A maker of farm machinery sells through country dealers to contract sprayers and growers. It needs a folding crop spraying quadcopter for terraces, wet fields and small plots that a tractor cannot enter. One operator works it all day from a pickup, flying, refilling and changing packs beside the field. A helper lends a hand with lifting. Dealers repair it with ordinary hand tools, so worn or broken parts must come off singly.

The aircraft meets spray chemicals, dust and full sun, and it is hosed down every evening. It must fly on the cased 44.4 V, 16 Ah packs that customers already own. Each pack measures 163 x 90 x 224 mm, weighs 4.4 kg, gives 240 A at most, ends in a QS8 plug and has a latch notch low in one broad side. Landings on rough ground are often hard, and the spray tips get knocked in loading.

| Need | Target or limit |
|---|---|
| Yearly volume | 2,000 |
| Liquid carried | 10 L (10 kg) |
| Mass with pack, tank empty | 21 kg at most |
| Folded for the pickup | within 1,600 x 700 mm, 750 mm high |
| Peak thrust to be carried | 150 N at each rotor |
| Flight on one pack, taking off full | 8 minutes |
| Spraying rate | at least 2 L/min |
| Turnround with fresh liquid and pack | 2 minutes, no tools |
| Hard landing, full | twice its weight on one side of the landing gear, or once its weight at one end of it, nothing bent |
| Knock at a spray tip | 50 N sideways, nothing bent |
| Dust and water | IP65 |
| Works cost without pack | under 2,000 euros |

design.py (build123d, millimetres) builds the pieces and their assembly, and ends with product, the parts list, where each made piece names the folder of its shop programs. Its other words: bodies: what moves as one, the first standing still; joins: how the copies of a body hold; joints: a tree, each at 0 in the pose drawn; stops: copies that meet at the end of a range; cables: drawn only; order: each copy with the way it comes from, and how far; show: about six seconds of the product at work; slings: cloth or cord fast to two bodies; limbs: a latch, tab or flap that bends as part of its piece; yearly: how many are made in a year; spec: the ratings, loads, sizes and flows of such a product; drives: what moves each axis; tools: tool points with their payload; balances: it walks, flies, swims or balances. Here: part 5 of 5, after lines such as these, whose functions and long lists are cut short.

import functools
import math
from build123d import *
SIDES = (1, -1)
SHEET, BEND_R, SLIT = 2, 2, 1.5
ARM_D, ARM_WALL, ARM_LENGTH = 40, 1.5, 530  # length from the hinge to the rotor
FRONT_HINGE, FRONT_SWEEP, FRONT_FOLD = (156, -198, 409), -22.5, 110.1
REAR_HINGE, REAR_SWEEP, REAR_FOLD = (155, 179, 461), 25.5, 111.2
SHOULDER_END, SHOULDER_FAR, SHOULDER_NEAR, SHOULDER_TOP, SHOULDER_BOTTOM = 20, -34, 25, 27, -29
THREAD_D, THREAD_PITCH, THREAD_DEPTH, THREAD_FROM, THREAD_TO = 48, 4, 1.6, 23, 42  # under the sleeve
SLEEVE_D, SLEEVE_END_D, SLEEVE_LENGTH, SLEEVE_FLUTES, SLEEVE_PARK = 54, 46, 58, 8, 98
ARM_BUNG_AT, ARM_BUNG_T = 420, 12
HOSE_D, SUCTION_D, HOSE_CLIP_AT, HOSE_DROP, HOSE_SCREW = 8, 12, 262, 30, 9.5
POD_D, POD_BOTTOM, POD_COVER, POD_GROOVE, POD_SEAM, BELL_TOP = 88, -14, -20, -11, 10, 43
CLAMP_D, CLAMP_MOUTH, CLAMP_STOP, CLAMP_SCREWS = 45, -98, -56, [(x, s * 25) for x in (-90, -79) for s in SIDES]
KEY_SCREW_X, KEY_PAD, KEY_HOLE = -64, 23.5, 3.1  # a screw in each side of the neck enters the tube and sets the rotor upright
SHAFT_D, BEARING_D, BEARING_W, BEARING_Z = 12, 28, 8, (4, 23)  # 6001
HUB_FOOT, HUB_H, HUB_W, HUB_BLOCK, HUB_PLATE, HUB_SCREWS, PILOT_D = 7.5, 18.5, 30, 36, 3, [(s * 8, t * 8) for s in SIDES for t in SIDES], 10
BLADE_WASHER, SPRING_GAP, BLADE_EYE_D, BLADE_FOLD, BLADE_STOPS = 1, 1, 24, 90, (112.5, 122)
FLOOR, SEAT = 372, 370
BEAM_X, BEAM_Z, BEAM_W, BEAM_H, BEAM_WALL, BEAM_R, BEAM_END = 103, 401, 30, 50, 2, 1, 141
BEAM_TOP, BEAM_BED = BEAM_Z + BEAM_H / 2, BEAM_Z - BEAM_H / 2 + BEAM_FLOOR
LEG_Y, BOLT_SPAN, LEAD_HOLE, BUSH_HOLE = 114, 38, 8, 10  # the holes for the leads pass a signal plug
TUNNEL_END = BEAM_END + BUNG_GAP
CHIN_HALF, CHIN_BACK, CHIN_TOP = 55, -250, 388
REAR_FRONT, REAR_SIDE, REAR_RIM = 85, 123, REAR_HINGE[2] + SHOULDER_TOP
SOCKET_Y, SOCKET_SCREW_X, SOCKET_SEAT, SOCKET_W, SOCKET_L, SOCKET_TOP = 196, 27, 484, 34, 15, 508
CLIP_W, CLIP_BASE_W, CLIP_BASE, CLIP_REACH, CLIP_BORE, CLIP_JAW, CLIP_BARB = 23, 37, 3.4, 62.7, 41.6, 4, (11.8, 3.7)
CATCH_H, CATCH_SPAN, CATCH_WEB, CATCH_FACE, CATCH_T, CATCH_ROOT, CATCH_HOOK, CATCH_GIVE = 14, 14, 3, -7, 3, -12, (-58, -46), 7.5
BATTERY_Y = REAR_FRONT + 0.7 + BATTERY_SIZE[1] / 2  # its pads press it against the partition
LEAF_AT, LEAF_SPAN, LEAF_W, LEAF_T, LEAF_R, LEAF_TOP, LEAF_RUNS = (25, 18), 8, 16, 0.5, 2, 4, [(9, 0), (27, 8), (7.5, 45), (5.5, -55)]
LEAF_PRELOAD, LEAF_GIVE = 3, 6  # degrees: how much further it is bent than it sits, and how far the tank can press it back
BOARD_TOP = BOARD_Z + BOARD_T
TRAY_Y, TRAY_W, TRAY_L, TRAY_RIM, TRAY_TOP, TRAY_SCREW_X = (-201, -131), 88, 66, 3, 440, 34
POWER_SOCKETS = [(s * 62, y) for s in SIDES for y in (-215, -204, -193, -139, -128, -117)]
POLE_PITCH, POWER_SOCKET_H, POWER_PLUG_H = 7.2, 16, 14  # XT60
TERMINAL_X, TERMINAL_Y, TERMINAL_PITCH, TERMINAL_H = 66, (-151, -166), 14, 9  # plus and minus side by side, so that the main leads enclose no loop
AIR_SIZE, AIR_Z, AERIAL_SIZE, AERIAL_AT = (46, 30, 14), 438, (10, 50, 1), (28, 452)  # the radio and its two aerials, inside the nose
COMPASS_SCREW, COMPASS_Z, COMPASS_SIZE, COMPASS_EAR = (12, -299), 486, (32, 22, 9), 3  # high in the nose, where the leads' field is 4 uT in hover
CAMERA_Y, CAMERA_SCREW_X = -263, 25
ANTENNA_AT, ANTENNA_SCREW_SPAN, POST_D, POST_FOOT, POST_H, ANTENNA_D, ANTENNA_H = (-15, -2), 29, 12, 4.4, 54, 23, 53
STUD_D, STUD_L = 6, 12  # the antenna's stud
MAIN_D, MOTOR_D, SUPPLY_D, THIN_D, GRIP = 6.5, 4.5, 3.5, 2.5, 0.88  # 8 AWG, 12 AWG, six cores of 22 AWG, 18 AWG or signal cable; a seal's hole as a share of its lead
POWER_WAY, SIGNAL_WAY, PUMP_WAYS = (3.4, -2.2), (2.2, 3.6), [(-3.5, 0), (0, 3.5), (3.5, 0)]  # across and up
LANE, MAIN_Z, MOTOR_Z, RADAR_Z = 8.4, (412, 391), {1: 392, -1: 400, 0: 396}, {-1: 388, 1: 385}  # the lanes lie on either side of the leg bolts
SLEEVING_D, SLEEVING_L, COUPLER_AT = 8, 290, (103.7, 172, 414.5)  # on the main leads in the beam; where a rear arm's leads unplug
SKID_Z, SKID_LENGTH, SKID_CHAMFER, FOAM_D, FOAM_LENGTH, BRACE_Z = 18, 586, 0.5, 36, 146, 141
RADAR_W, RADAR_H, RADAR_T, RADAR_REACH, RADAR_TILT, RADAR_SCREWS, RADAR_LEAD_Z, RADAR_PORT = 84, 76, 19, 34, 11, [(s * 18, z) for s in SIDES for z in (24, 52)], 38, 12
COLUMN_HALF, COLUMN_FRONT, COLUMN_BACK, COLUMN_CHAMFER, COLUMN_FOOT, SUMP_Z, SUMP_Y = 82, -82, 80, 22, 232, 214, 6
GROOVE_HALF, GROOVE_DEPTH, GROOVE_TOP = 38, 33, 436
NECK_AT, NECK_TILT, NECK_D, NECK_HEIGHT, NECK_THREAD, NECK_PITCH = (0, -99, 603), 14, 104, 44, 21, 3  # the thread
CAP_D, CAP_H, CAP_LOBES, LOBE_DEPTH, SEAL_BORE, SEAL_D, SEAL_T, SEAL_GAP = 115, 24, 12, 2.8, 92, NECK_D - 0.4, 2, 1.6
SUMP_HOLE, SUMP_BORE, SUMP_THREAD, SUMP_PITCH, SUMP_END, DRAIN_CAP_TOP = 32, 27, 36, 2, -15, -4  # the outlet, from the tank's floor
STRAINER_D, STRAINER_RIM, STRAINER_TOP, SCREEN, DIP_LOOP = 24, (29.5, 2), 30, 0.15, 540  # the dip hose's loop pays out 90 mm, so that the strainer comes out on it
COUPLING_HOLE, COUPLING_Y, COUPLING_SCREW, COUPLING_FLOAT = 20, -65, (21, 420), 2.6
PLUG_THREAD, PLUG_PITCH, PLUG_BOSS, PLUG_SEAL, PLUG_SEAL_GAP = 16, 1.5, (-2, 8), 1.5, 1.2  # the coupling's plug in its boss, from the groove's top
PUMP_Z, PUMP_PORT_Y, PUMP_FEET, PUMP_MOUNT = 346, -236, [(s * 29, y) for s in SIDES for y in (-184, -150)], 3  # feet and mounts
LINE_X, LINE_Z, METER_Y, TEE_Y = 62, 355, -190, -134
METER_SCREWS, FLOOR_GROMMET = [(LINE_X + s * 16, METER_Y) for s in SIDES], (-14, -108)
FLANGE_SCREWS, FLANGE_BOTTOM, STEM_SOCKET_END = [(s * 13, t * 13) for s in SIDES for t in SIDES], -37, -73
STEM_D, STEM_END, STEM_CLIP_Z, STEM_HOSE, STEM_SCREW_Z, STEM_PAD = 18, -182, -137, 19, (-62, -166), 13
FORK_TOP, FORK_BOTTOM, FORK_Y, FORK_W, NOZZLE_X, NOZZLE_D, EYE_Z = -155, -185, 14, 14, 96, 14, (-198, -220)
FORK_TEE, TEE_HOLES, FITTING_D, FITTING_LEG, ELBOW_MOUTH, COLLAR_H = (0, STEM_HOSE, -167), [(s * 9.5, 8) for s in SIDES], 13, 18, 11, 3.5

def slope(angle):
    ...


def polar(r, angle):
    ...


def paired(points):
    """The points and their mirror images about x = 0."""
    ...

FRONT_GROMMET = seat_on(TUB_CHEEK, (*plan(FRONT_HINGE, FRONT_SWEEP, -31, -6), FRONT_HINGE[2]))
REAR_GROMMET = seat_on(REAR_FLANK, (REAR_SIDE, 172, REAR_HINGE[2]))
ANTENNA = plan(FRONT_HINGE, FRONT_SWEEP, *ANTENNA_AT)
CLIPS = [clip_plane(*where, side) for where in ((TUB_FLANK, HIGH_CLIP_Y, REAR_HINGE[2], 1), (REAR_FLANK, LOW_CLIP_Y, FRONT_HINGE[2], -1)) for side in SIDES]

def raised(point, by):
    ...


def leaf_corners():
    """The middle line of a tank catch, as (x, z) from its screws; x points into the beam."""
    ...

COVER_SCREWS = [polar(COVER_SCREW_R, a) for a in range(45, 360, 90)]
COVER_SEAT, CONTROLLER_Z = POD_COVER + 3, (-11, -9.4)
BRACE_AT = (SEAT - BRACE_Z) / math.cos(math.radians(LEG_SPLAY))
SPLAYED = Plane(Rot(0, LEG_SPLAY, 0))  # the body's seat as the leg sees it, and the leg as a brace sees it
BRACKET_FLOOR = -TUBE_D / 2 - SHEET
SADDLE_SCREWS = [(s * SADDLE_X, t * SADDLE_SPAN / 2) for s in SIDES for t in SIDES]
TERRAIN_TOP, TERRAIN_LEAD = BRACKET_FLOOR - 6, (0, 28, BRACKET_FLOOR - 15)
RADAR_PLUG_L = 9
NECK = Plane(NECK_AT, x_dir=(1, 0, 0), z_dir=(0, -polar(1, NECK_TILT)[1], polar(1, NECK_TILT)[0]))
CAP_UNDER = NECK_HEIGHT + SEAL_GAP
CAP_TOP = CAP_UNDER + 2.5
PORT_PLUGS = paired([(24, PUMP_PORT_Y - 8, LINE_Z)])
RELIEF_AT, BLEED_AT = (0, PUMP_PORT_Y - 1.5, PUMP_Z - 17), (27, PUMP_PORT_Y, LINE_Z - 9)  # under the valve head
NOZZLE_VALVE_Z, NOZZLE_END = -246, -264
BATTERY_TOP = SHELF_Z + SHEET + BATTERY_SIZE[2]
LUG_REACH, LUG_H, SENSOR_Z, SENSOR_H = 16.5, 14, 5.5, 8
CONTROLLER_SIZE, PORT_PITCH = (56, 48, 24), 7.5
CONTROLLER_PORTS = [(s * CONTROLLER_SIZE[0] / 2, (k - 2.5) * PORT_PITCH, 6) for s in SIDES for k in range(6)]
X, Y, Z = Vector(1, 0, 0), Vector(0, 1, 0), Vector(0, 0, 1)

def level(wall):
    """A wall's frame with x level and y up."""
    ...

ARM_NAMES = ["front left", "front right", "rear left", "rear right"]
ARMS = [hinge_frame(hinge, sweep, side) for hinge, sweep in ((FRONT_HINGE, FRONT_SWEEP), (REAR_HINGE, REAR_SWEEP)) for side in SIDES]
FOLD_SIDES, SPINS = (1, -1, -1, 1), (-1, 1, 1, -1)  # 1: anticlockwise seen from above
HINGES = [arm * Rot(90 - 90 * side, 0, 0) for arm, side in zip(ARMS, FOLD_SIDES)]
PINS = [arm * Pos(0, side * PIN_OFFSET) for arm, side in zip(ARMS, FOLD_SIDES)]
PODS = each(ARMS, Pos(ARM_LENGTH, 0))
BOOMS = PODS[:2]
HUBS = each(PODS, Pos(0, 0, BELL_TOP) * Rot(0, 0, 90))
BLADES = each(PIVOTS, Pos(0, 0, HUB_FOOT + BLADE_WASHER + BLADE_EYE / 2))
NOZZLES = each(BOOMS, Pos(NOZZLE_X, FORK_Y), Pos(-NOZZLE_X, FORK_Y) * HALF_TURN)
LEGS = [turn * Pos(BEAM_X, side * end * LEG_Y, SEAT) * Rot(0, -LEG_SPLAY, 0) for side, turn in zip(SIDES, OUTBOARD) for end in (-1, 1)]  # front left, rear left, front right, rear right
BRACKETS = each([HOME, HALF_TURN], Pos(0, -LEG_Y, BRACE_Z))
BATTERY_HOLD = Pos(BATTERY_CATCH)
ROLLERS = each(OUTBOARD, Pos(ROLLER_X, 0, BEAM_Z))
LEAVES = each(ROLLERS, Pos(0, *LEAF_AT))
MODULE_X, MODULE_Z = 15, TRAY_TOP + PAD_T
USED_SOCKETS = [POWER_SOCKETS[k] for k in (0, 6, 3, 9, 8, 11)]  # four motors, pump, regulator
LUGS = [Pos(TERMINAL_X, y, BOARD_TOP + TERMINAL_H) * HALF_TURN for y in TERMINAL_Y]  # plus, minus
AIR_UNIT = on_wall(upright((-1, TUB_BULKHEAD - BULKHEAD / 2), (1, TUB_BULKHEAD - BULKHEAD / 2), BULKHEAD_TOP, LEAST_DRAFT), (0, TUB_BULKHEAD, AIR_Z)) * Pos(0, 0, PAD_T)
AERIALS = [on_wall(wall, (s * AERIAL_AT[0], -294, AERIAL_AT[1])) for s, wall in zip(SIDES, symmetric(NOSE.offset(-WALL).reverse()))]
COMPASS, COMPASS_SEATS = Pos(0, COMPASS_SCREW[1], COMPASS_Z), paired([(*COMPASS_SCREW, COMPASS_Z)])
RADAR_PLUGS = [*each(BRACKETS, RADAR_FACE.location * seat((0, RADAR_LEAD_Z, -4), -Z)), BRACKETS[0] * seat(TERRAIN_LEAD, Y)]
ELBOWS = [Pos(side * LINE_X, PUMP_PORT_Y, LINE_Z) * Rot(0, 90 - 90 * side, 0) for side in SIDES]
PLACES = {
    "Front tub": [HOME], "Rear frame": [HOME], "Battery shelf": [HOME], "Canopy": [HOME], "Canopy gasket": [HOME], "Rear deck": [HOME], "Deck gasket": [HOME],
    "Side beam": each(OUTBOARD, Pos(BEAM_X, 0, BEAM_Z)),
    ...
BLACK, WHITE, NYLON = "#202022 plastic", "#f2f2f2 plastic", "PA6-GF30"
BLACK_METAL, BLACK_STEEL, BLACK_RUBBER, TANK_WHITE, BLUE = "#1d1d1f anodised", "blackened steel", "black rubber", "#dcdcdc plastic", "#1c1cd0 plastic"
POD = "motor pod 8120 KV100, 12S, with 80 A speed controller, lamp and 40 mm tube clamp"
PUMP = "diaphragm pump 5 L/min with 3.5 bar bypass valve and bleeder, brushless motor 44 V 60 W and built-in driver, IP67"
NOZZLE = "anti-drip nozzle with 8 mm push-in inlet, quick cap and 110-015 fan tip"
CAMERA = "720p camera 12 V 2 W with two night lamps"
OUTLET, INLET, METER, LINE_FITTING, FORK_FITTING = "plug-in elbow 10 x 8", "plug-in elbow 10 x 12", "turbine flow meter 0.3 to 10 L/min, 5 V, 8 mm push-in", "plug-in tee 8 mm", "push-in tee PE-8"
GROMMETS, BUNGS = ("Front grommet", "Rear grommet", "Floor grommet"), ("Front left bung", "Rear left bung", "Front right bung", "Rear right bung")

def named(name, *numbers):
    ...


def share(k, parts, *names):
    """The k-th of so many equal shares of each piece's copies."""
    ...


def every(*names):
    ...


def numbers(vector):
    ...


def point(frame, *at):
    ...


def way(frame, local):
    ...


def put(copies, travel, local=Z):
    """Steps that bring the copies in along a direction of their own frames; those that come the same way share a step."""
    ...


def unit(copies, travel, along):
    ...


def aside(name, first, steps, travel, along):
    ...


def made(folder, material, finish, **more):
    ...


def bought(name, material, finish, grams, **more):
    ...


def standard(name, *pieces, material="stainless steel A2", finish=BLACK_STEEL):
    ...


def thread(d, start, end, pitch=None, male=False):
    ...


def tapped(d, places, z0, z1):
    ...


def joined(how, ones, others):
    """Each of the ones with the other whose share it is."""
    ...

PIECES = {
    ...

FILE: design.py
    "Propeller hub": made("propeller_hub", "aluminium 6061-T6", BLACK_METAL),
    "Tank": made("tank", "HDPE", TANK_WHITE, threads=[thread(NECK_D, (0, 0, NECK_HEIGHT), (0, 0, NECK_HEIGHT - NECK_THREAD), NECK_PITCH, True)]),
    "Tank handle": made("tank_handle", "HDPE", TANK_WHITE),
    "Filler cap": made("filler_cap", "PP", BLACK, threads=[thread(NECK_D, (0, 0, CAP_TOP - CAP_H), (0, 0, CAP_UNDER), NECK_PITCH)]),
    "Cap seal": made("cap_seal", "rubber EPDM", BLACK_RUBBER),
    "Cap tether": made("cap_tether", "TPE", BLACK_RUBBER),
    "Distribution board": made("distribution_board", "FR4", "#101010 plastic"),
    # bought units
    "Arm tube": bought("carbon fibre tube 40 x 37, 3K twill, cut and drilled", "carbon fibre", "#2e2e31 plastic", 128),
    "Motor base": bought(POD, "aluminium", BLACK_METAL, 215, threads=[
        *tapped(3, CLAMP_SCREWS, -SLIT / 2, -7), *tapped(3, COVER_SCREWS, CONTROLLER_Z[1], 0), *[thread(3, (KEY_SCREW_X, s * KEY_PAD, 0), (KEY_SCREW_X, s * ARM_D / 2, 0)) for s in SIDES]]),
    "Motor cover": bought(POD, "aluminium", BLACK_METAL, 38, threads=tapped(3, FLANGE_SCREWS, POD_COVER, POD_COVER + 8)),
    "Speed controller": bought(POD, "FR4", "#14502a paint", 70),
    "Navigation lamp": bought(POD, "PC", "#b8bcc0 plastic", 6),
    "Motor stator": bought(POD, "electrical steel", "steel", 310),
    "Motor winding": bought(POD, "copper", "copper", 160),
    "Motor bell": bought(POD, "aluminium", BLACK_METAL, 80, threads=tapped(4, HUB_SCREWS, BELL_TOP, BELL_TOP - 10) + tapped(5, [(0, 0)], BEARING_Z[0], BEARING_Z[0] + 10)),
    "Motor can": bought(POD, "steel", "#1d1d1f paint", 98),
    "Motor magnets": bought(POD, "NdFeB", "nickel", 52),
    "Shaft retainer": bought(POD, "steel", "steel", 4, threads=[thread(5, (0, 0, BEARING_Z[0]), (0, 0, BEARING_Z[0] + 8), male=True)]),
    "Bearing outer ring": bought(POD, "bearing steel", "steel", 15),
    "Bearing inner ring": bought(POD, "bearing steel", "steel", 7),
    "Clockwise blade": bought("folding propeller blade 30 x 9 in, clockwise", "carbon-filled nylon", BLACK, 62),
    "Anticlockwise blade": bought("folding propeller blade 30 x 9 in, anticlockwise", "carbon-filled nylon", BLACK, 62),
    **{name: bought("PTFE washer 10.2 x 20 x 1", "PTFE", "#303030 plastic", 0.6) for name in ("Lower blade washer", "Upper blade washer")},
    "Skid sleeve": bought("foam rubber sleeve 19 x 36 x 146", "foam", BLACK_RUBBER, 14),
    "Pivot bush": bought("spacer bush 10 x 6.2 x 11", "stainless steel A2", "stainless steel", 4),
    **{name: bought("split blanking grommet for an 18 mm hole in a 3 mm wall, pierced for its leads", "rubber EPDM", BLACK_RUBBER, 2) for name in GROMMETS},
    **{name: bought("closed-cell foam rubber 5 mm, cut, pierced and slit", "foam", BLACK_RUBBER, 1) for name in BUNGS},
    "Arm bung": bought("closed-cell foam rubber 12 mm, cut, pierced and slit", "foam", BLACK_RUBBER, 1.5),
    "Guide pad": bought("self-adhesive foam pad 14 x 40 x 4 with a sliding film", "foam", BLACK_RUBBER, 0.3),
    "Lead sleeve": bought("silicone-coated glass-fibre sleeving 8 x 6.8, 2.5 kV", "silicone", BLACK_RUBBER, 6),
    "Cover washer": bought("nylon sealing washer 3.1 x 6.5 x 1", "PA6", BLACK, 0.03),
    "Blade spring": bought("wave spring washer 10.5 x 18 x 0.25, three waves, 1.4 free", "stainless spring steel 301", "stainless steel", 0.35, flexible=True),
    "Floor bush": bought("split rubber cable bush for an 8 mm hole", "rubber EPDM", BLACK_RUBBER, 0.3),
    "Bay vent": bought("self-adhesive breather vent 29 mm, oil-repellent membrane on a polyester carrier, IP67, 10 L/min at 70 mbar", "PET", WHITE, 0.2),
    "Drain valve": bought("push-in duckbill drain valve for a 6 mm hole in a 3 mm wall", "rubber EPDM", BLACK_RUBBER, 0.3),
    "Lead bush": bought("split push-in rubber cable bush for a 10 mm hole", "rubber EPDM", BLACK_RUBBER, 0.3),
    "Beam bush": bought("split flanged rubber cable sleeve 8 x 6 x 11", "rubber EPDM", BLACK_RUBBER, 0.3),
    "Obstacle radar": bought("24 GHz obstacle radar 12 V 2 W, CAN, IP67", "PC-ABS", BLACK, 110, threads=tapped(3, RADAR_SCREWS, 0, 8)),
    "Terrain radar": bought("24 GHz terrain radar 12 V 2 W, CAN, IP67", "PC-ABS", BLACK, 120, threads=tapped(3, SADDLE_SCREWS, BRACKET_FLOOR, TERRAIN_TOP - 2)),
    "Radar plug": bought("keyed M8 plug, 4 pins, IP67", "PA6", BLACK, 3),
    "Sump fitting": bought("weld-in tank outlet M36 x 2, 27 mm bore", "HDPE", BLACK, 9, threads=[thread(SUMP_THREAD, (0, 0, SUMP_END), (0, 0, DRAIN_CAP_TOP), SUMP_PITCH, True)]),
    "Drain cap": bought("screw cap M36 x 2", "PP", BLACK, 7, threads=[thread(SUMP_THREAD, (0, 0, DRAIN_CAP_TOP), (0, 0, SUMP_END - SEAL_GAP), SUMP_PITCH)]),
    "Drain seal": bought("rubber cap liner 35.6 x 2", "rubber EPDM", BLACK_RUBBER, 2.3),
    "Strainer": bought("suction strainer 24 mm with a 100 mesh (0.15 mm) stainless screen and a tail for a 12 mm hose", "PP", BLACK, 9),
    "Coupling boss": bought("weld-in tank boss M16 x 1.5", "HDPE", BLACK, 1.5, threads=[thread(PLUG_THREAD, (0, 0, PLUG_BOSS[0]), (0, 0, PLUG_BOSS[1]), PLUG_PITCH)]),
    "Coupling plug": bought("screw-in plug 16 mm of a self-sealing quick coupling, M16 x 1.5, with a hose tail", "PP", BLACK, 7, threads=[thread(PLUG_THREAD, (0, 0, PLUG_BOSS[1]), (0, 0, PLUG_BOSS[0]), PLUG_PITCH, True)]),
    "Plug seal": bought("rubber washer 16 x 21 x 1.5", "rubber EPDM", BLACK_RUBBER, 0.3),
    "Hose ferrule": bought("crimp ferrule for a 12 mm hose", "stainless steel 304", "stainless steel", 1.9),
    "Coupling socket": bought("flanged socket 16 mm of a self-sealing quick coupling", "PP", BLACK, 22),
    "Hose clamp": bought("ear clamp for a 12 mm hose", "stainless steel 304", "stainless steel", 1.5),
    "Cap vent": bought("push-in rubber tank breather 8 mm", "rubber EPDM", BLACK_RUBBER, 2),
    "Pump body": bought(PUMP, "aluminium", BLACK_METAL, 310, threads=[
        thread(8, RELIEF_AT, raised(RELIEF_AT, 6), 1), thread(4, BLEED_AT, raised(BLEED_AT, 3), 0.5), *[thread(6, p, Vector(p) + 2.6 * Y, 0.5) for p in PORT_PLUGS]]),
    "Pump rotor": bought(PUMP, "stainless steel 420", "steel", 80),
    "Port plug": bought(PUMP, "brass", "brass", 2, threads=[thread(6, (0, 0, 0), (0, 0, -2), 0.5, True)]),
    "Relief valve": bought(PUMP, "acetal", BLACK, 3, threads=[thread(8, (0, 0, 0), (0, 0, 6), 1, True)]),
    "Bleed screw": bought(PUMP, "acetal", BLACK, 0.5, threads=[thread(4, (0, 0, 0), (0, 0, 2.5), 0.5, True)]),
    **{name: bought("rubber washer 4.5 x 11 x 3", "rubber EPDM", BLACK_RUBBER, 0.3) for name in ("Pump mount", "Coupling mount")},
    "Outlet elbow": bought(OUTLET, "acetal", BLACK, 9), "Outlet collar": bought(OUTLET, "acetal", BLUE, 0.5),
    "Inlet elbow": bought(INLET, "acetal", BLACK, 9), "Inlet collar": bought(INLET, "acetal", BLUE, 0.5),
    "Flow meter": bought(METER, "acetal", BLACK, 28), "Meter collar": bought(METER, "acetal", BLUE, 0.5),
    "Line tee": bought(LINE_FITTING, "acetal", BLACK, 10), "Line tee collar": bought(LINE_FITTING, "acetal", BLUE, 0.5),
    "Fork tee": bought(FORK_FITTING, "acetal", BLACK, 10), "Fork tee collar": bought(FORK_FITTING, "acetal", BLUE, 0.5),
    "Nozzle body": bought(NOZZLE, "acetal", BLACK, 34), "Nozzle cap": bought(NOZZLE, "PP", "#18b818 plastic", 8),
    "Nozzle collar": bought(NOZZLE, "acetal", BLACK, 0.5),
    "Battery": bought("lithium polymer battery 12S 44.4 V 16000 mAh 15C in a hard plastic case with a latch notch, with protection board and thermistor", "lithium polymer", "#262628 plastic", 4400),
    "Power socket": bought("QS8 anti-spark panel socket, 110 A, 300 A peak", "PA6", BLACK, 30),
    "Battery plug": bought("QS8 plug, 110 A, 300 A peak", "PA6", BLACK, 24),
    "Board socket": bought("XT60 board socket 60 A", "PA6", "#f09a10 plastic", 3.5),
    "Power plug": bought("XT60 plug 60 A", "PA6", "#f09a10 plastic", 4),
    "Arm socket": bought("XT60 in-line socket 60 A with signal pins", "PA6", "#f09a10 plastic", 4),
    "Arm plug": bought("XT60 in-line plug 60 A with signal pins", "PA6", "#f09a10 plastic", 4),
    "Power terminal": bought("REDCUBE M5 solder terminal 85 A", "brass", "brass", 11, threads=tapped(5, [(0, 0)], TERMINAL_H, 1)),
    "Ring lug": bought("upright two-hole lug 10 mm2, M5 at 14 mm", "copper", "tin", 7),
    "Current sensor": bought("clip-on Hall current sensor 300 A, 5 V, accurate to 3% of its range", "PA6", BLACK, 8),
    "Flight controller": bought("agricultural flight controller 5 V 3 W with gyros, barometer and two redundant power inputs", "aluminium", "#303034 paint", 90),
    "Regulator": bought("power module: step-down regulator 12S to 12 V 3 A and 5 V 3 A, fused, with two output leads, which measures the pack's voltage and current", "aluminium", "#303034 paint", 35),
    "Receiver": bought("dual-antenna RTK receiver 5 V 2 W", "aluminium", "#303034 paint", 30),
    "Air unit": bought("2.4 GHz radio air unit 12 V 3 W for control, telemetry and video", "aluminium", "#303034 paint", 35),
    "Compass": bought("remote compass 5 V 0.1 W, CAN, with its lead", "PC-ABS", BLACK, 6),
    "Aerial": bought("self-adhesive 2.4 GHz dipole antenna 50 x 10", "FR4", BLACK, 1),
    **{name: bought("keyed signal plug 1.25 mm, 4 pins", "PA6", WHITE, 0.3) for name in ("Signal plug", "Camera plug")},
    "Supply plug": bought("latching power plug 2.0 mm, 6 pins, 3 A a contact", "PA6", WHITE, 0.8),
    "Antenna": bought("helical RTK antenna", "ABS", BLACK, 20, threads=[thread(STUD_D, (0, 0, 0), (0, 0, -STUD_L), male=True)]),
    "Camera": bought(CAMERA, "aluminium", BLACK_METAL, 75, threads=tapped(3, paired([(CAMERA_SCREW_X, CAMERA_Y)]), CHIN_TOP, CHIN_TOP - 8)),
    "Camera lens": bought(CAMERA, "glass", "#5a2a66 plastic", 2),
    "Lamp lens": bought(CAMERA, "PC", "#f0dc78 plastic", 1),
    **standard("ISO4762 M3x8", "Cover screw", "Clip bolt", "Battery catch screw", "Radar screw", "Socket screw", "Tray screw", "Camera screw"),
    **standard("ISO4762 M3x10", "Flange screw", "Post screw"),
    **standard("ISO4762 M3x12", "Pod clamp screw", "Saddle screw", "Hose clip screw"),
    **standard("ISO4762 M3x16", "Pinch screw", "Coupling screw"),
    **standard("ISO4762 M3x20", "Ring bolt", "Nozzle screw"),
    **standard("ISO4762 M3x30", "Tee bolt"),
    **standard("ISO4762 M3x35", "Skid screw", "Stem screw"),
    **standard("ISO4762 M4x12", "Pump screw"),
    **standard("ISO4762 M4x30", "Hub screw"),
    **standard("ISO4762 M5x80", "Leg bolt"),
    **standard("ISO7380 M3x6", "Pod key screw", "Tank catch screw"),
    **standard("ISO7380 M3x8", "Partition screw"),
    **standard("ISO7380 M3x16", "Pod cover screw"),
    **standard("ISO7380 M4x20", "Stub bolt"),
    **standard("ISO7380 M5x8", "Terminal screw", material="brass", finish="brass"),
    **standard("ISO4762 M3x8", "Compass screw", material="brass", finish="brass"),
    **standard("ISO7380 M6x20", "Pivot screw"),
    **standard("ISO10642 M3x8", "Roller screw"),
    **standard("TAPPING 2.9x9.5", "Clip screw", "Meter screw", "Tee screw"),
    **standard("TAPPING 2.9x19", "Fork tee screw"),
    **standard("ISO10511 M3", "Pinch nut", "Tee nut", "Saddle nut", "Ring nut", "Coupling nut", "Hose clip nut", "Skid nut", "Stem nut", "Nozzle nut"),
    **standard("ISO7040 M5", "Leg nut"),
    **standard("ISO7040 M6", "Hinge nut"),
    **standard("ISO7089 M5", "Leg washer"),
    **standard("ISO7089 M6", "Hinge washer"),
    **standard("ISO2338 3x26", "Roller pin", finish="stainless steel"),
    **standard("ISO2338 4x6", "Cross pin", finish="stainless steel"),
    **standard("INSERT M3x5", "Tub insert", "Frame insert", material="brass", finish="brass"),
    **standard("INSERT M4x8", "Pump insert", material="brass", finish="brass"),
}

POD_FIXED = ("Motor base", "Motor cover", "Speed controller", "Navigation lamp", "Motor stator", "Motor winding", "Bearing outer ring")
POD_TURNING = ("Motor bell", "Motor can", "Motor magnets", "Shaft retainer", "Bearing inner ring")
HUB_PIECES = ("Propeller hub", "Hub plate", "Hub screw", "Pivot screw", "Pivot bush", "Blade spring", "Lower blade washer", "Upper blade washer")
BOOM_PIECES = ("Hose clip", "Boom flange", "Flange screw", "Boom stem", "Stem screw", "Stem nut", "Stem clip", "Nozzle fork", "Fork tee", "Fork tee collar", "Fork tee screw", "Nozzle body", "Nozzle cap", "Nozzle screw", "Nozzle nut", "Nozzle collar")
FEET = ("Front left foot", "Front right foot", "Rear left foot", "Rear right foot")
BLADE_COPIES = [f"{'Anticlockwise' if spin > 0 else 'Clockwise'} blade-{2 * SPINS[:k].count(spin) + n}" for k, spin in enumerate(SPINS) for n in (1, 2)]
BLADE_NAMES = [f"{arm} blade {n}" for arm in ARM_NAMES for n in (1, 2)]
FOLDS = (FRONT_FOLD, FRONT_FOLD, REAR_FOLD, REAR_FOLD)
CLIP_OF = (3, 4, 1, 2)  # the parking clip that takes each arm
SLEEVE_TURNS = (SLEEVE_PARK - THREAD_FROM) / THREAD_PITCH * 360
JAW_GIVE, ROTOR_SPEED, PUMP_SPEED = 6, 4400 * 6, 3600 * 6


def stowed(k):
    """Sleeve run back and both blades turned outward, so that arm k can fold."""
    return {f"{ARM_NAMES[k]} lock": SLEEVE_TURNS, f"{BLADE_NAMES[2 * k]} pivot": -BLADE_FOLD, f"{BLADE_NAMES[2 * k + 1]} pivot": BLADE_FOLD}


def before_folding(k):
    rear_first = {**stowed(k + 2), f"{ARM_NAMES[k + 2]} jaw": JAW_GIVE, f"{ARM_NAMES[k + 2]} fold": REAR_FOLD} if k < 2 else {}
    return {**rear_first, **stowed(k), f"{ARM_NAMES[k]} jaw": JAW_GIVE}


def hinge(name, on, moves, at, axis, **more):
    return {"name": name, "type": "hinge", "on": on, "moves": moves, "at": numbers(at), "axis": numbers(axis), **more}


BODIES = {
    "frame": ["Front tub-1"],
    **{f"{arm} arm": share(k, 4, "Arm root", "Arm tube", "Lock shell", "Cross pin", "Arm bung", "Pod clamp screw", "Pod key screw", "Pod cover screw", *POD_FIXED) + (share(k, 2, *BOOM_PIECES) + named("Hose clip screw", k + 1, k + 3) + named("Hose clip nut", k + 1, k + 3) if k < 2 else []) for k, arm in enumerate(ARM_NAMES)},
    **{f"{arm} sleeve": share(k, 4, "Lock sleeve") for k, arm in enumerate(ARM_NAMES)},
    **{f"{arm} propeller": share(k, 4, *POD_TURNING, *HUB_PIECES) for k, arm in enumerate(ARM_NAMES)},
    **{name: [copy] for name, copy in zip(BLADE_NAMES, BLADE_COPIES)},
    "pump rotor": every("Pump rotor"),
    "tank": every("Tank", "Tank handle", *FEET, "Sump fitting", "Strainer", "Drain cap", "Drain seal", "Coupling boss", "Coupling plug", "Plug seal", "Hose ferrule", "Neck ring", "Ring bolt", "Ring nut", "Cap tether") + named("Hose clamp", 1),
    "cap": every("Filler cap", "Cap vent", "Cap seal"),
    "battery": every("Battery", "Battery plug"),
    "left roller": named("Roller", 1),
    "right roller": named("Roller", 2),
}

LEAVES_BACK = {"left tank catch": LEAF_GIVE, "right tank catch": LEAF_GIVE}

JOINTS = [
    *[hinge(f"{arm} fold", "frame", f"{arm} arm", PINS[k].position, FOLD_SIDES[k] * Z, range=[0, FOLDS[k]], after=before_folding(k)) for k, arm in enumerate(ARM_NAMES)],
    *[{**hinge(f"{arm} lock", f"{arm} arm", f"{arm} sleeve", ARMS[k].position, way(ARMS[k], X)), "type": "screw", "pitch": THREAD_PITCH, "range": [0, SLEEVE_TURNS], "comes_out": True} for k, arm in enumerate(ARM_NAMES)],
    *[hinge(f"{arm} rotor", f"{arm} arm", f"{arm} propeller", HUBS[k].position, SPINS[k] * Z) for k, arm in enumerate(ARM_NAMES)],
    *[hinge(f"{name} pivot", f"{ARM_NAMES[k // 2]} propeller", name, BLADES[k].position, Z, range=[-BLADE_STOPS[SPINS[k // 2] < 0], BLADE_STOPS[SPINS[k // 2] > 0]], holds_by=[f"Upper blade washer-{k + 1}", BLADE_COPIES[k]]) for k, name in enumerate(BLADE_NAMES)],
    hinge("pump shaft", "frame", "pump rotor", (0, -180, PUMP_Z), Y),
    {**hinge("tank lift", "frame", "tank", (0, 0, BEAM_TOP), Z), "type": "slide", "range": [0, 400], "comes_out": True, "after": LEAVES_BACK, "holds_by": "hand"},
    {**hinge("battery lift", "frame", "battery", (0, BATTERY_Y, REAR_RIM), Z), "type": "slide", "range": [0, 200], "comes_out": True, "after": {"battery catch": CATCH_GIVE}, "holds_by": "hand"},
    {**hinge("cap thread", "tank", "cap", NECK.origin, NECK.z_dir), "type": "screw", "pitch": NECK_PITCH, "range": [0, 7 * 360], "comes_out": True},
    *[hinge(f"{side} roller pin", "frame", f"{side} roller", at.position, Y) for side, at in zip(("left", "right"), ROLLERS)],
]

JOINS = [
    *joined("press", every("Tub insert", "Pump insert"), ["Front tub-1"]), *joined("press", every("Frame insert"), ["Rear frame-1"]),  # knurled, and set with heat
    *[join for name in ("Hinge bush", "Stub bush") for join in joined("press", every(name), ["Front tub-1", "Rear frame-1"])], *joined("press", every("Arm bung"), every("Arm tube")),
    *joined("press", every("Lead sleeve"), ["Front left bung-1"]), *joined("press", every("Floor bush"), ["Front tub-1"]),
    *joined("glue", every("Guide pad"), ["Front tub-1", "Partition-1", "Rear frame-1", "Rear frame-1"]), *joined("glue", every("Aerial", "Bay vent"), ["Front tub-1"]),
    *joined("press", every("Front grommet", "Floor grommet"), ["Front tub-1"]), *joined("press", every("Rear grommet", "Drain valve"), ["Rear frame-1"]),  # their grooves snap over the wall
    *joined("glue", every("Arm root"), every("Arm tube")), *joined("glue", every("Lock shell"), every("Arm tube")), *joined("glue", every("Cross pin"), every("Arm root")),
    *joined("clamp", every("Motor base"), every("Arm tube")), *joined("clamp", every("Hose clip"), named("Arm tube", 1, 2)), *joined("clamp", every("Stem clip"), every("Boom stem")),
    *[join for name in ("Leg socket", "Skid tee", "Brace tee") for join in joined("clamp", every(name), every("Leg"))],
    *joined("clamp", named("Brace tee", 1, 3, 2, 4), every("Brace")), *joined("clamp", every("Saddle"), every("Brace")),
    *[join for name in ("Motor stator", "Navigation lamp") for join in joined("glue", every(name), every("Motor base"))], *joined("glue", every("Motor can"), every("Motor bell")), *joined("glue", every("Motor magnets"), every("Motor can")),
    *joined("press", every("Bearing outer ring"), every("Motor base")), *joined("press", every("Bearing inner ring"), every("Motor bell")),
    *joined("press", every("Skid sleeve"), every("Skid")), *joined("press", every("Lead bush"), every("Brace")), *joined("press", every("Beam bush"), ["Front tub-1", "Rear frame-1"]),
    *joined("weld", every("Tank handle", *FEET, "Sump fitting", "Coupling boss"), ["Tank-1"]),  # hot-plate welds
    ["Neck ring-1", "Tank-1", "clamp"], ["Cap vent-1", "Filler cap-1", "press"],  # the vent's rubber bead snaps through its hole
    *joined("press", every("Outlet elbow", "Inlet elbow"), ["Pump body-1"]), ["Line tee-1", "Flow meter-1", "press"],  # push-in stems, held by grab rings
    *joined("clamp", every("Nozzle body"), every("Nozzle fork")),
    *joined("solder", every("Board socket", "Power terminal"), ["Distribution board-1"]),
    # plugs, held by their contacts' springs and latches
    *joined("press", every("Power plug"), [f"Board socket-{POWER_SOCKETS.index(p) + 1}" for p in USED_SOCKETS]), *joined("press", every("Signal plug", "Supply plug"), ["Flight controller-1"]),
    *joined("press", every("Arm plug"), every("Arm socket")), *joined("press", every("Radar plug"), every("Obstacle radar", "Terrain radar")), ["Camera plug-1", "Air unit-1", "press"],
    ["Current sensor-1", "Ring lug-2", "clamp"],
    *joined("glue", every("Damping pad"), [*named("Tray", 1, 2, 2), "Front tub-1"]), *joined("glue", every("Damping pad"), every("Flight controller", "Regulator", "Receiver", "Air unit")),
    ["Socket flap-1", "Rear deck-1", "glue"],
]


def gear_side(k):
    """One skid with its two legs, their tees and sockets."""
    of = functools.partial(share, k, 2)
    first, second = of("Skid tee")
    tees = [*unit([first], 220, -Y), *unit([second], 220, Y)]
    return [{"put": of("Skid")}, *tees, *put(of("Skid screw"), 40), *put(of("Skid nut"), 12), *put(of("Skid sleeve"), 160, -Z), *put(of("Leg"), 50), *put(of("Brace tee"), 270, SPLAYED.z_dir), *put(of("Tee screw"), 15), *put(of("Leg socket"), 70)]


def radar_steps(k):
    of = functools.partial(share, k, 2)
    return aside(f"radar {k + 1}", of("Radar bracket"), [*put(of("Obstacle radar"), 30), *put(of("Radar screw"), 15)], 60, way(BRACKETS[k], -Y))


def arm_steps(k):
    of, out = functools.partial(share, k, 4), way(ARMS[k], X)
    tube = aside(f"{ARM_NAMES[k]} tube", of("Arm root"), [*put(of("Arm tube"), 60, X), *put(of("Lock shell"), 30, Y), *put(of("Cross pin"), 12), *put(of("Arm bung"), 70, X)], 110, out)
    return [*tube, *put(of("Hinge pin"), 70), *put(of("Hinge washer"), 20), *put(of("Hinge nut"), 20), {**put(of("Lock sleeve"), 480)[0], "lead": THREAD_PITCH, "at": numbers(ARMS[k].position)}]


ORDER = [
    {"put": ["Front tub-1"]}, *put("Tub insert", 15), *put("Pump insert", 15), *put(share(0, 2, "Hinge bush"), 12),
    *unit(every(*BUNGS[::2]), 70, Y), *unit(every("Side beam"), 70, Y), *put("Lead sleeve", 300),
    *aside("tail", ["Rear frame-1"], [*put("Frame insert", 15), *put(share(1, 2, "Hinge bush"), 12), *unit(every(*BUNGS[1::2]), 70, -Y)], 70, Y),
    *[step for k in range(2) for step in aside(f"roller {k + 1}", share(k, 2, "Roller bracket"), [*put(share(k, 2, "Roller"), 20, -X), *put(share(k, 2, "Roller pin"), 35)], 30, way(ROLLERS[k], -X))],
    *put("Roller screw", 15), *put("Tank catch", 15, -X), *put("Tank catch screw", 15), *put(every(*GROMMETS), 12), *put("Floor bush", 10), *put("Bay vent", 90), *put("Drain valve", 12),
    *put("Battery shelf", 50, -Z), *put("Beam bush", 15, -Z),
    {"group": "right gear", "steps": gear_side(1)},
    {"group": "gear", "steps": [*gear_side(0), *unit(every("Brace"), 50, -X), *unit(["@right gear"], 50, -X), *put("Pinch screw", 25), *put("Pinch nut", 12), *put("Tee bolt", 45), *put("Tee nut", 12), *put("Lead bush", 10),
                                *radar_steps(0), *radar_steps(1), *[{"put": share(k, 2, "Saddle"), "path": [[0, 0, 24], way(BRACKETS[k], 60 * Y)]} for k in range(2)], *put("Terrain radar", 30, -Z), *put("Saddle screw", 25), *put("Saddle nut", 15), *put("Radar plug", 8)]},
    *unit(["@gear"], 60, -Z), *put("Beam spacer", 60), *put("Leg plate", 8), *put("Leg bolt", 85), *put("Leg washer", 15), *put("Leg nut", 20),
    *put("Partition", 20), *put("Partition screw", 15), *put("Guide pad", 8),
    *put("Parking clip", 30, X), *put("Clip bolt", 16), *put("Clip screw", 16),
    *put("Hinge stub", 90, (0.96, 0.28, 0)), *put("Stub bush", 18), *put("Stub bolt", 30),
    *[step for k in range(4) for step in arm_steps(k)],
    *put("Hose clip", 240),
    *[step for k in range(4) for step in unit(share(k, 4, *POD_FIXED, *POD_TURNING), 60, way(ARMS[k], X))], *put("Pod key screw", 12), *put("Pod clamp screw", 20), *put("Pod cover screw", 20),
    *put("Boom flange", 20, -Z), *put("Flange screw", 30), *put("Boom stem", 50, -Z), *put("Stem clip", 60, -Z), *put("Hose clip screw", 15), *put("Hose clip nut", 10), *put("Nozzle fork", 40, -Z), *put("Stem screw", 40), *put("Stem nut", 10),
    *[step for k in range(2) for step in unit(share(k, 2, "Fork tee", "Fork tee collar"), 20, way(BOOMS[k], Y))], *put("Fork tee screw", 25),
    *[step for k in range(4) for step in unit(share(k, 4, "Nozzle body", "Nozzle cap", "Nozzle collar"), 35, -Z)], *put("Nozzle screw", 25), *put("Nozzle nut", 10),
    *put("Pump mount", 15, -Z),
    *aside("pump", every("Pump body", "Pump rotor", "Port plug", "Relief valve", "Bleed screw"), unit(every("Outlet elbow", "Outlet collar"), 20, X) + unit(every("Inlet elbow", "Inlet collar"), 20, -X), 40, -Z), *put("Pump screw", 40),
    *aside("meter", every("Flow meter", "Meter collar"), unit(every("Line tee", "Line tee collar"), 25, Y), 30, -Z), *put("Meter screw", 30),
    *unit(every("Camera", "Camera lens", "Lamp lens"), 40, -Z), *put("Camera screw", 15),
    *aside("board", ["Distribution board-1"], [*put("Board socket", 15), *put("Power terminal", 15)], 110, Z),
    *put("Coupling mount", 10), *put("Coupling socket", 30, Y), *put(named("Hose clamp", 2), 15, -Z), *put("Coupling screw", 16), *put("Coupling nut", 12),
    *put("Tray", 90), *put("Tray screw", 40), *put("Ring lug", 40), *put("Terminal screw", 20), *put("Current sensor", 20), *put("Power plug", 20),
    *put("Aerial", 8), *put("Compass", 25), *put("Compass screw", 15), *put("Damping pad", 12), *put("Air unit", 6), {"put": every("Camera plug"), "path": [way(AIR_UNIT, -8 * Y), [0, -18, 0], [0, 0, 110]]}, *put("Flight controller", 30), *put("Regulator", 30), *put("Receiver", 30), *put("Signal plug", 10, X), *put("Supply plug", 8, Y),
    *put("Arm socket", 80), *put("Arm plug", 50), *put("Power socket", 30), *put("Socket screw", 15),
    *unit(every("Shoulder cover"), 30, Z), *put("Antenna post", 20), *put("Post screw", 15), *put("Antenna", 25),
    *put("Canopy gasket", 80), *put("Canopy", 100), *put("Deck gasket", 40), *put("Rear deck", 50), *put("Cover washer", 50), *put("Cover screw", 50), *put("Socket flap", 30),
    # Both ends of the dip hose are made fast outside the tank: it goes in on the plug, and a cord draws its free end out of the sump for the strainer
    *aside("tank", ["Tank-1"], [*put("Tank handle", 40), *[step for name in (*FEET, "Sump fitting", "Coupling boss") for step in put(name, 50, -Z)],
                                *aside("dip plug", ["Coupling plug-1"], [*put("Plug seal", 30), *put("Hose ferrule", 20)], 50, -Z),
                                *aside("strainer", ["Strainer-1"], put(named("Hose clamp", 1), 20), 70, -Z), *put("Drain seal", 10, -Z), *put("Drain cap", 20, -Z),
                                *put("Neck ring", 50), *put("Cap seal", 20), *put("Filler cap", 40), *put("Cap tether", 50), *put("Ring bolt", 25), *put("Ring nut", 12), *put("Cap vent", 20)], 400, Z),
    *put("Battery", 200), *put("Battery plug", 20), *put("Battery catch", 20, Y), *put("Battery catch screw", 25),
    *put("Propeller hub", 20), *put("Pivot bush", 20), *put("Lower blade washer", 20), *put(BLADE_COPIES, 30), *put("Upper blade washer", 20), *put("Blade spring", 20), *put("Hub plate", 20), *put("Hub screw", 40), *put("Pivot screw", 30),
]

# ---------------------------------------------------------------- cables and hoses

RED, GREY, CLEAR_HOSE = "#d01818 plastic", "#3c3c40 plastic", "#e4e4e4 plastic"
INNER_LANE, OUTER_LANE = BEAM_X - LANE, BEAM_X + LANE
SLACK_WAVE, SLACK_AT = 12, range(112, 379, 38)  # they snake in the tube, and pay out the 35 mm that a fold takes
HOSE_SWEEP = 92
HOSE_DIP = (118, -152, LINE_Z - 13)  # the left hose passes under the head of a leg bolt
PLUG_TOP, PORT_Z = BOARD_TOP + POWER_SOCKET_H + POWER_PLUG_H, MODULE_Z + CONTROLLER_PORTS[0][2]


def lead(d, finish, *corners, body="frame", radius=0):
    """A cable through corners that are rounded to three diameters or more; a corner on another body is (body, point)."""
    bodies, points = zip(*[(c[0], Vector(c[1])) if isinstance(c[0], str) else (body, Vector(c)) for c in (tuple(c) for c in corners)])
    ways = [(b - a).normalized() for a, b in zip(points, points[1:])]
    through = [(bodies[0], points[0], ways[0])]
    for on, corner, before, after in zip(bodies[1:], points[1:], ways, ways[1:]):
        reach = max(3.15 * d, radius) * slope(before.get_angle(after) / 2)
        through += [(on, corner - before * reach, before), (on, corner + after * reach, after)] if reach > 0.5 else [(on, corner, before)]
    through.append((bodies[-1], points[-1], ways[-1]))
    return {"d": d, "finish": finish, "through": [[on, numbers(p), numbers(along)] for on, p, along in through]}


def on_side(side, *points):
    return [(side * x, y, z) for x, y, z in points]


def on_arm(k, frame, *points):
    return [(f"{ARM_NAMES[k]} arm", point(frame, *p)) for p in points]


def from_plug(socket, pole, top):
    """Up from one pin of a power plug; plus (1) is the outer one."""
    x, y = socket[0] + math.copysign(POLE_PITCH / 2, socket[0]) * pole, socket[1]
    return [(x, y, PLUG_TOP), (x, y, top)]


def from_port(side, number, top=468):
    """Out of one of the flight controller's ports, and up over the power plugs."""
    x, y = CONTROLLER_SIZE[0] / 2 + 4, TRAY_Y[0] + CONTROLLER_PORTS[number][1]
    return on_side(side, (x, y, PORT_Z), (x + 13, y, PORT_Z), (x + 13, y, top))


def through_grommet(wall, across, up, inside, outside=7):
    """The corners just inside and outside a left grommet."""
    return [tuple(level(wall).from_local_coords((across, up, depth))) for depth in (-inside, outside)]


def motor_leads(k):
    """Plus and minus from the board, and throttle from the flight controller, to the speed controller; a rear arm's leads part at a plug inside its shoulder."""
    side, leads = SIDES[k % 2], []
    for pole, d, finish, across, up, depth in ((1, MOTOR_D, RED, *POWER_WAY, 20), (-1, MOTOR_D, BLACK_RUBBER, -POWER_WAY[0], POWER_WAY[1], 20), (0, THIN_D, GREY, -SIGNAL_WAY[0] * (k < 2), SIGNAL_WAY[1], 14)):
        if k < 2:
            inside, outside = through_grommet(FRONT_GROMMET, across, up, depth)
            start = from_plug(USED_SOCKETS[k], pole, 460 - 3 * pole) if pole else from_port(side, 1)
            start += on_side(side, (*inside[:2], start[-1][2]), inside, outside)
        else:
            inside, outside = through_grommet(REAR_GROMMET, across, up, depth)
            board = from_plug(USED_SOCKETS[k], pole, 474) if pole else from_port(side, 3)
            z, y, pin = MOTOR_Z[pole], 167 + 5 * pole, (COUPLER_AT[0], COUPLER_AT[1] + pole * POLE_PITCH / 2)
            leads.append(lead(d, finish, *board, *on_side(side, (OUTER_LANE, -y, board[-1][2]), (OUTER_LANE, -y, z), (OUTER_LANE, TUNNEL_END + 4, z), (*pin, z), (*pin, COUPLER_AT[2]))))
            start = on_side(side, (*pin, COUPLER_AT[2] + POWER_SOCKET_H + POWER_PLUG_H), (*pin, inside[2]), outside)
        z, pad, v = up * FOLD_SIDES[k], CONTROLLER_Z[1] + d / 2, across * (1 if k < 2 else -1)
        tube = on_arm(k, HINGES[k], (4, v - 8, z), (80, v - 8, z), *[(u, v + SLACK_WAVE * (-1) ** n, z) for n, u in enumerate(SLACK_AT)])
        way_on = ((ARM_BUNG_AT - 8, up), (ARM_BUNG_AT + ARM_BUNG_T + 8, up), (ARM_LENGTH - 54, pad + 0.8), (ARM_LENGTH - 30, pad))
        leads.append(lead(d, finish, *start, *tube, *on_arm(k, ARMS[k], *[(u, FOLD_SIDES[k] * v * abs(pole), height) for u, height in way_on])))
    return leads


def main_leads():
    leads = []
    for lug, finish, x, z, y, window_z in ((LUGS[0], RED, 8, MAIN_Z[0], -166, 415), (LUGS[1], BLACK_RUBBER, -8, MAIN_Z[1], -174, 405)):
        end = Vector(point(lug, LUG_REACH, 0, LUG_H))
        across = [(end.X, end.Y, 459), (INNER_LANE + 2, y, 459)]
        behind_bay = [(INNER_LANE + 1, 176, window_z), (INNER_LANE + 1, 205, window_z), (45, 205, 440 + x / 2), (x, 205, 440 + x / 2), (x, SOCKET_Y, SOCKET_SEAT - 8)]
        leads.append(lead(MAIN_D, finish, end, *across, (INNER_LANE, y, z), (INNER_LANE, 153, z), *behind_bay))
        leads.append(lead(MAIN_D, finish, (66, BATTERY_Y + 26 + x / 2, BATTERY_TOP + 4), (66, BATTERY_Y + 26 + x / 2, BATTERY_TOP + 37 - x / 2), (x * 0.6, SOCKET_Y, BATTERY_TOP + 37 - x / 2), (x * 0.6, SOCKET_Y, SOCKET_TOP + 27), body="battery", radius=28))
    return leads


def supply_lead(k):
    """From the top of the regulator to one of the flight controller's two power inputs."""
    (x, y, z), start = point(PLACES["Supply plug"][k], 0, 6, 0), (SIDES[k] * 7 - MODULE_X, TRAY_Y[1] - 6)
    return lead(SUPPLY_D, GREY, (*start, MODULE_Z + 14), (*start, 473), (x, y + 11.5, 473), (x, y + 11.5, z), (x, y, z))


def sensor_lead():
    """From the current sensor along the slot between the trays to the regulator."""
    (x, y, z), end = point(LUGS[1], LUG_REACH + 6.5, 0, SENSOR_Z + SENSOR_H), (-MODULE_X - 15, TRAY_Y[1] - 12, PORT_Z)
    return lead(THIN_D, GREY, (x, y, z), (x, y, MODULE_Z), (-40, y, MODULE_Z), (-40, *end[1:]), end)


def radar_lead(side, end, port, start, y):
    """From a radar into its brace, up one leg and along the beam."""
    leg, at, z = LEGS[(side < 0) * 2 + (end > 0)], end * LEG_Y, RADAR_Z[end]
    brace = on_side(side, (1.8, at, BRACE_Z + 26), (1.8, at, BRACE_Z - 3), (100, at, BRACE_Z + 4.2))
    up_leg = [point(leg, 1.5, 0, 5 - BRACE_AT), point(leg, 0, 0, -2)]
    beam = on_side(side, (BEAM_X, at, z), (OUTER_LANE, at - 12, z), (OUTER_LANE, y, z), (OUTER_LANE + 6, y, 462))
    return lead(THIN_D, GREY, *start, *brace, *up_leg, *beam, *from_port(side, port)[::-1])


def radar_plug(k, reach=0):
    return point(RADAR_PLUGS[k], 0, 0, RADAR_PLUG_L + reach)


def aerial_lead(k):
    face = point(AIR_UNIT, SIDES[k] * 16, 2, AIR_SIZE[2])
    return lead(THIN_D, BLACK_RUBBER, point(AERIALS[k], 0, 0, AERIAL_SIZE[2]), point(AERIALS[k], 0, 0, 14), point(AIR_UNIT, SIDES[k] * 16, 2, AIR_SIZE[2] + 10), face)


def antenna_lead(k):
    inside, outside = through_grommet(FRONT_GROMMET, *SIGNAL_WAY, 13, 17.5)
    path = on_side(SIDES[k], (*ANTENNA, FRONT_HINGE[2] + SHOULDER_TOP + SHEET + POST_H - STUD_L), outside, inside, (*inside[:2], 462), (60, -166, 484))
    x, y = MODULE_X + SIDES[k] * 6, TRAY_Y[1] - 10
    return lead(THIN_D, BLACK_RUBBER, *path, (x, y, 484), (x, y, MODULE_Z + 12))


def pump_lead(finish, x, y, end):
    """Up through the floor, up behind the board, and forward over the wall beside it."""
    at, low = (FLOOR_GROMMET[0] + x, FLOOR_GROMMET[1] + y), 392 + x
    behind_board = [(-70 + x, at[1], low), (-70 + x, -94, low + 14), (-70 + x, -98, 452), (-90 + x, -125, 452), (-90 + x, end[0][1], end[-1][2])]
    return lead(THIN_D, finish, (at[0], -135, PUMP_Z - 6), (*at, PUMP_Z - 6), (*at, low), *behind_board, *end[::-1])


def boom_hoses(k):
    """From the line tee under the hinge and along the arm to the fork's tee, and on to both nozzles."""
    side, x, drop = SIDES[k], FITTING_LEG - 8, HOSE_DROP + 4
    under_body = [(LINE_X + x, TEE_Y, LINE_Z), (LINE_X + 34, TEE_Y, LINE_Z), HOSE_DIP] if side > 0 else [(LINE_X - x, TEE_Y, LINE_Z), (32, TEE_Y, LINE_Z), (5, TEE_Y + 8, LINE_Z), (-50, TEE_Y + 8, LINE_Z)]
    sweep = [(ARM_LENGTH - HOSE_SWEEP + polar(HOSE_SWEEP, a)[0], STEM_HOSE * min(1, 1.3 - a / 90), polar(HOSE_SWEEP, a)[1] - HOSE_SWEEP - drop) for a in range(90, -1, -15)]
    arm = on_arm(k, ARMS[k], (130, 0, -drop), (HOSE_CLIP_AT - 30, 0, -HOSE_DROP), (HOSE_CLIP_AT + 12, 0, -HOSE_DROP), (HOSE_CLIP_AT + 45, 0, -drop), *sweep, (ARM_LENGTH, STEM_HOSE, FORK_TEE[2] + x))
    hoses = [lead(HOSE_D, CLEAR_HOSE, *under_body, (side * 150, -186, LINE_Z + 11), *arm, radius=45 if side < 0 else 28)]
    for s in SIDES:
        hoses.append(lead(HOSE_D, CLEAR_HOSE, *on_arm(k, BOOMS[k], (s * x, STEM_HOSE, FORK_TEE[2]), (s * 45, STEM_HOSE, FORK_TEE[2]), (s * NOZZLE_X, FORK_Y, FORK_TEE[2] - 6), (s * NOZZLE_X, FORK_Y, EYE_Z[0] - 8))))
    return hoses

# Rail 44.4 V (50.4 V full), 80 A in loaded hover and 225 A for 10 s: battery, QS8 plug and socket, a sleeved 8 AWG pair that stays together through the left beam and up to its lugs, two 85 A terminals a pole, distribution board.
#   Pulling the plug cuts every drive; in flight the radio's motor stop zeroes the four throttles. There is no main fuse, which would drop the aircraft.
#   Four motors, 20 A each in hover and 60 A at the peak: XT60 plug, 12 AWG pair, the 80 A speed controller in the pod; throttle from the flight controller.
#   Pump, 1.4 A: 5 A fuse on the board, XT60 plug, 18 AWG pair, its built-in driver; speed from the flight controller.
#   The regulator measures the rail's voltage and reads the Hall sensor on the minus lug. From these the flight controller warns, lands on a low pack, eases all four motors together at 225 A, and ends a peak after 10 s.
# Rails 12 V 3 A and 5 V 3 A, loaded with 0.9 A and 1.1 A: 3 A fuse on the board, XT60 plug, regulator, two six-core leads to the flight controller's two power inputs.
#   Each has both rails, two returns, and the readings of voltage and current, on 3 A contacts, and alone bears all that the rails can give. The controller hands them on in the signal leads, 0.45 A at most on 1 A contacts:
# 12 V to the three radars (CAN) and the air unit (commands and telemetry), which feeds camera and lamps, and has a coaxial lead to each aerial;
#   5 V to compass (CAN), flow meter (pulses) and RTK receiver (serial), which has a coaxial lead to each antenna.
# Liquid, 2.3 L/min at 2.8 bar, and 3.5 bar at most by the pump's bypass: 0.15 mm strainer, dip hose, coupling, pump, flow meter, line tee, an 8 mm hose along each front arm, fork tee, four nozzles.
CABLES = [
    *main_leads(),
    *[cable for k in range(4) for cable in motor_leads(k)],
    pump_lead(RED, *PUMP_WAYS[0], from_plug(USED_SOCKETS[4], 1, 452)), pump_lead(BLACK_RUBBER, *PUMP_WAYS[1], from_plug(USED_SOCKETS[4], -1, 456)), pump_lead(GREY, *PUMP_WAYS[2], from_port(-1, 0)),
    *[lead(THIN_D, finish, *from_plug(USED_SOCKETS[5], pole, 470 - 2 * pole), (-MODULE_X - 4 * pole, TRAY_Y[1] + 12, 470 - 2 * pole), (-MODULE_X - 4 * pole, TRAY_Y[1] + 12, MODULE_Z + 14)) for pole, finish in ((1, RED), (-1, BLACK_RUBBER))],
    supply_lead(0), supply_lead(1), sensor_lead(),
    lead(THIN_D, GREY, *from_port(1, 5)[:2], (45, -164, PORT_Z), (MODULE_X + 4, -164, PORT_Z), (MODULE_X + 4, TRAY_Y[1] - 20, PORT_Z)),
    lead(THIN_D, GREY, (0, CAMERA_Y, CHIN_TOP), (0, CAMERA_Y, 399), point(AIR_UNIT, 0, -AIR_SIZE[1] / 2 - 10, 6), point(AIR_UNIT, 0, -AIR_SIZE[1] / 2 - 4, 6)),
    lead(THIN_D, GREY, point(AIR_UNIT, 15, AIR_SIZE[1] / 2, 6), point(AIR_UNIT, 15, 468 - AIR_Z, 6), *from_port(1, 0)[::-1]),
    aerial_lead(0), aerial_lead(1),
    lead(THIN_D, GREY, point(COMPASS, 0, COMPASS_SIZE[1] - 4, 3), point(COMPASS, 0, COMPASS_SIZE[1] + 12, 3), *from_port(-1, 5, 476)[::-1]),
    lead(THIN_D, GREY, (LINE_X, METER_Y, FLOOR), (LINE_X, METER_Y, 394), (82.5, METER_Y, 394), (82.5, METER_Y, 468), *from_port(1, 2)[::-1]),
    radar_lead(1, -1, 4, [radar_plug(0)], -177), radar_lead(-1, 1, 4, [radar_plug(1)], -180),
    radar_lead(-1, -1, 2, [radar_plug(2), radar_plug(2, 8), (*radar_plug(2, 8)[:2], BRACE_Z + 26)], -177),
    antenna_lead(0), antenna_lead(1),
    lead(SUCTION_D, CLEAR_HOSE, (0, SUMP_Y, SUMP_Z + STRAINER_TOP), (0, SUMP_Y, SUMP_Z + 70), (0, SUMP_Y + 14, DIP_LOOP), (0, COUPLING_Y, DIP_LOOP), (0, COUPLING_Y, GROOVE_TOP + PLUG_BOSS[1]), body="tank"),
    lead(SUCTION_D, BLACK_RUBBER, (0, COUPLING_Y, 389), (0, COUPLING_Y, 333), (-LINE_X, -140, 333), (-LINE_X, -195, LINE_Z), (-LINE_X, PUMP_PORT_Y + 3, LINE_Z)),
    lead(HOSE_D, CLEAR_HOSE, (LINE_X, PUMP_PORT_Y + 3, LINE_Z), (LINE_X, METER_Y - 10, LINE_Z)),
    *boom_hoses(0), *boom_hoses(1),
]

product = {
    "name": "10-litre folding crop spraying quadcopter",
    "yearly": 2000,
    "pieces": PIECES,
    "bodies": BODIES,
    "joins": JOINS,
    "joints": JOINTS,
    "limbs": [*[{"name": f"{arm} jaw", "of": f"Parking clip-{clip}", "box": [[CLIP_REACH - 27, -20, 8], [CLIP_REACH + 22, 20, 30]], "at": point(CLIPS[clip - 1].location, CLIP_REACH - 21, 0, 8), "axis": way(CLIPS[clip - 1].location, -Y), "range": [0, JAW_GIVE]} for arm, clip in zip(ARM_NAMES, CLIP_OF)],
              *[{"name": name, "of": copy, "box": [[-LEAF_W, -LEAF_W, -50], [1, LEAF_W, leaf_corners()[1].Y - 0.5]], "at": point(at, leaf_corners()[1].X, 0, leaf_corners()[1].Y), "axis": way(at, -Y), "range": [0, LEAF_GIVE]}
                for name, copy, at in zip(LEAVES_BACK, every("Tank catch"), LEAVES)],
              {"name": "battery catch", "of": "Battery catch-1", "box": [[-80, -20, -CATCH_H - 1], [CATCH_ROOT - 3, 20, 1]], "at": point(BATTERY_HOLD, CATCH_ROOT - 3, CATCH_FACE + CATCH_T / 2, -CATCH_H / 2), "axis": [0, 0, -1], "range": [0, CATCH_GIVE]}],
    "stops": [*[{"joint": f"{arm} fold", "at": 0, "between": [f"Arm tube-{k + 1}", f"Hinge stub-{k + 1}"]} for k, arm in enumerate(ARM_NAMES)],
              *[{"joint": f"{arm} fold", "at": FOLDS[k], "between": [f"Arm tube-{k + 1}", f"Parking clip-{CLIP_OF[k]}"]} for k, arm in enumerate(ARM_NAMES)],
              {"joint": "tank lift", "at": 0, "between": ["Tank-1", "Side beam-1"]}, {"joint": "battery lift", "at": 0, "between": ["Battery-1", "Battery shelf-1"]}],
    "slings": [["Cap tether-1", "tank", "cap"]],
    "drives": [*[{"joint": f"{arm} rotor", "by": [f"Motor stator-{k + 1}", f"Motor bell-{k + 1}"], "rated": 2.6, "peak": 5.6, "speed": ROTOR_SPEED} for k, arm in enumerate(ARM_NAMES)],
               {"joint": "pump shaft", "by": ["Pump body-1", "Pump rotor-1"], "rated": 0.12, "peak": 0.25, "speed": PUMP_SPEED}],
    "tools": [{"on": "Tank-1", "at": [0, 0, 440], "payload_kg": 10}],
    "balances": True,
    "cables": CABLES,
    "order": ORDER,
    "show": [{"move": {**{f"{arm} rotor": 1440 for arm in ARM_NAMES}, "pump shaft": 1440}, "seconds": 2.5, "steady": True},
             {"move": {name: value for k in range(4) for name, value in {**stowed(k), f"{ARM_NAMES[k]} jaw": JAW_GIVE}.items()}, "seconds": 1},
             {"move": {f"{arm} fold": REAR_FOLD for arm in ARM_NAMES[2:]}, "seconds": 1},
             {"move": {**{f"{arm} fold": FRONT_FOLD for arm in ARM_NAMES[:2]}, "battery catch": CATCH_GIVE, **LEAVES_BACK}, "seconds": 1},
             {"move": {**{f"{arm} jaw": 0 for arm in ARM_NAMES}, "tank lift": 220, "battery lift": 120}, "seconds": 1}],
    "spec": {"grams": 17300, "size": [None, None, 673], "volts": 44.4, "ip": 65,
             "loads": [{"on": f"Motor base-{k + 1}", "newtons": 150, "way": [0, 0, 1], "at": point(PODS[k], 0, 0, POD_SEAM)} for k in (0, 2)],  # a rotor's peak thrust, front and rear
             "flows": [{"of": "water", "bar": 4, "in": point(ELBOWS[1], 0, 6, 0), "out": point(ELBOWS[0], 0, 6, 0), "bore": 6},
                       {"of": "water", "bar": 4, "in": point(NOZZLES[0], 0, 0, EYE_Z[0] - 4), "out": point(NOZZLES[0], 0, 0, NOZZLE_END - 24), "bore": 1}]},
}
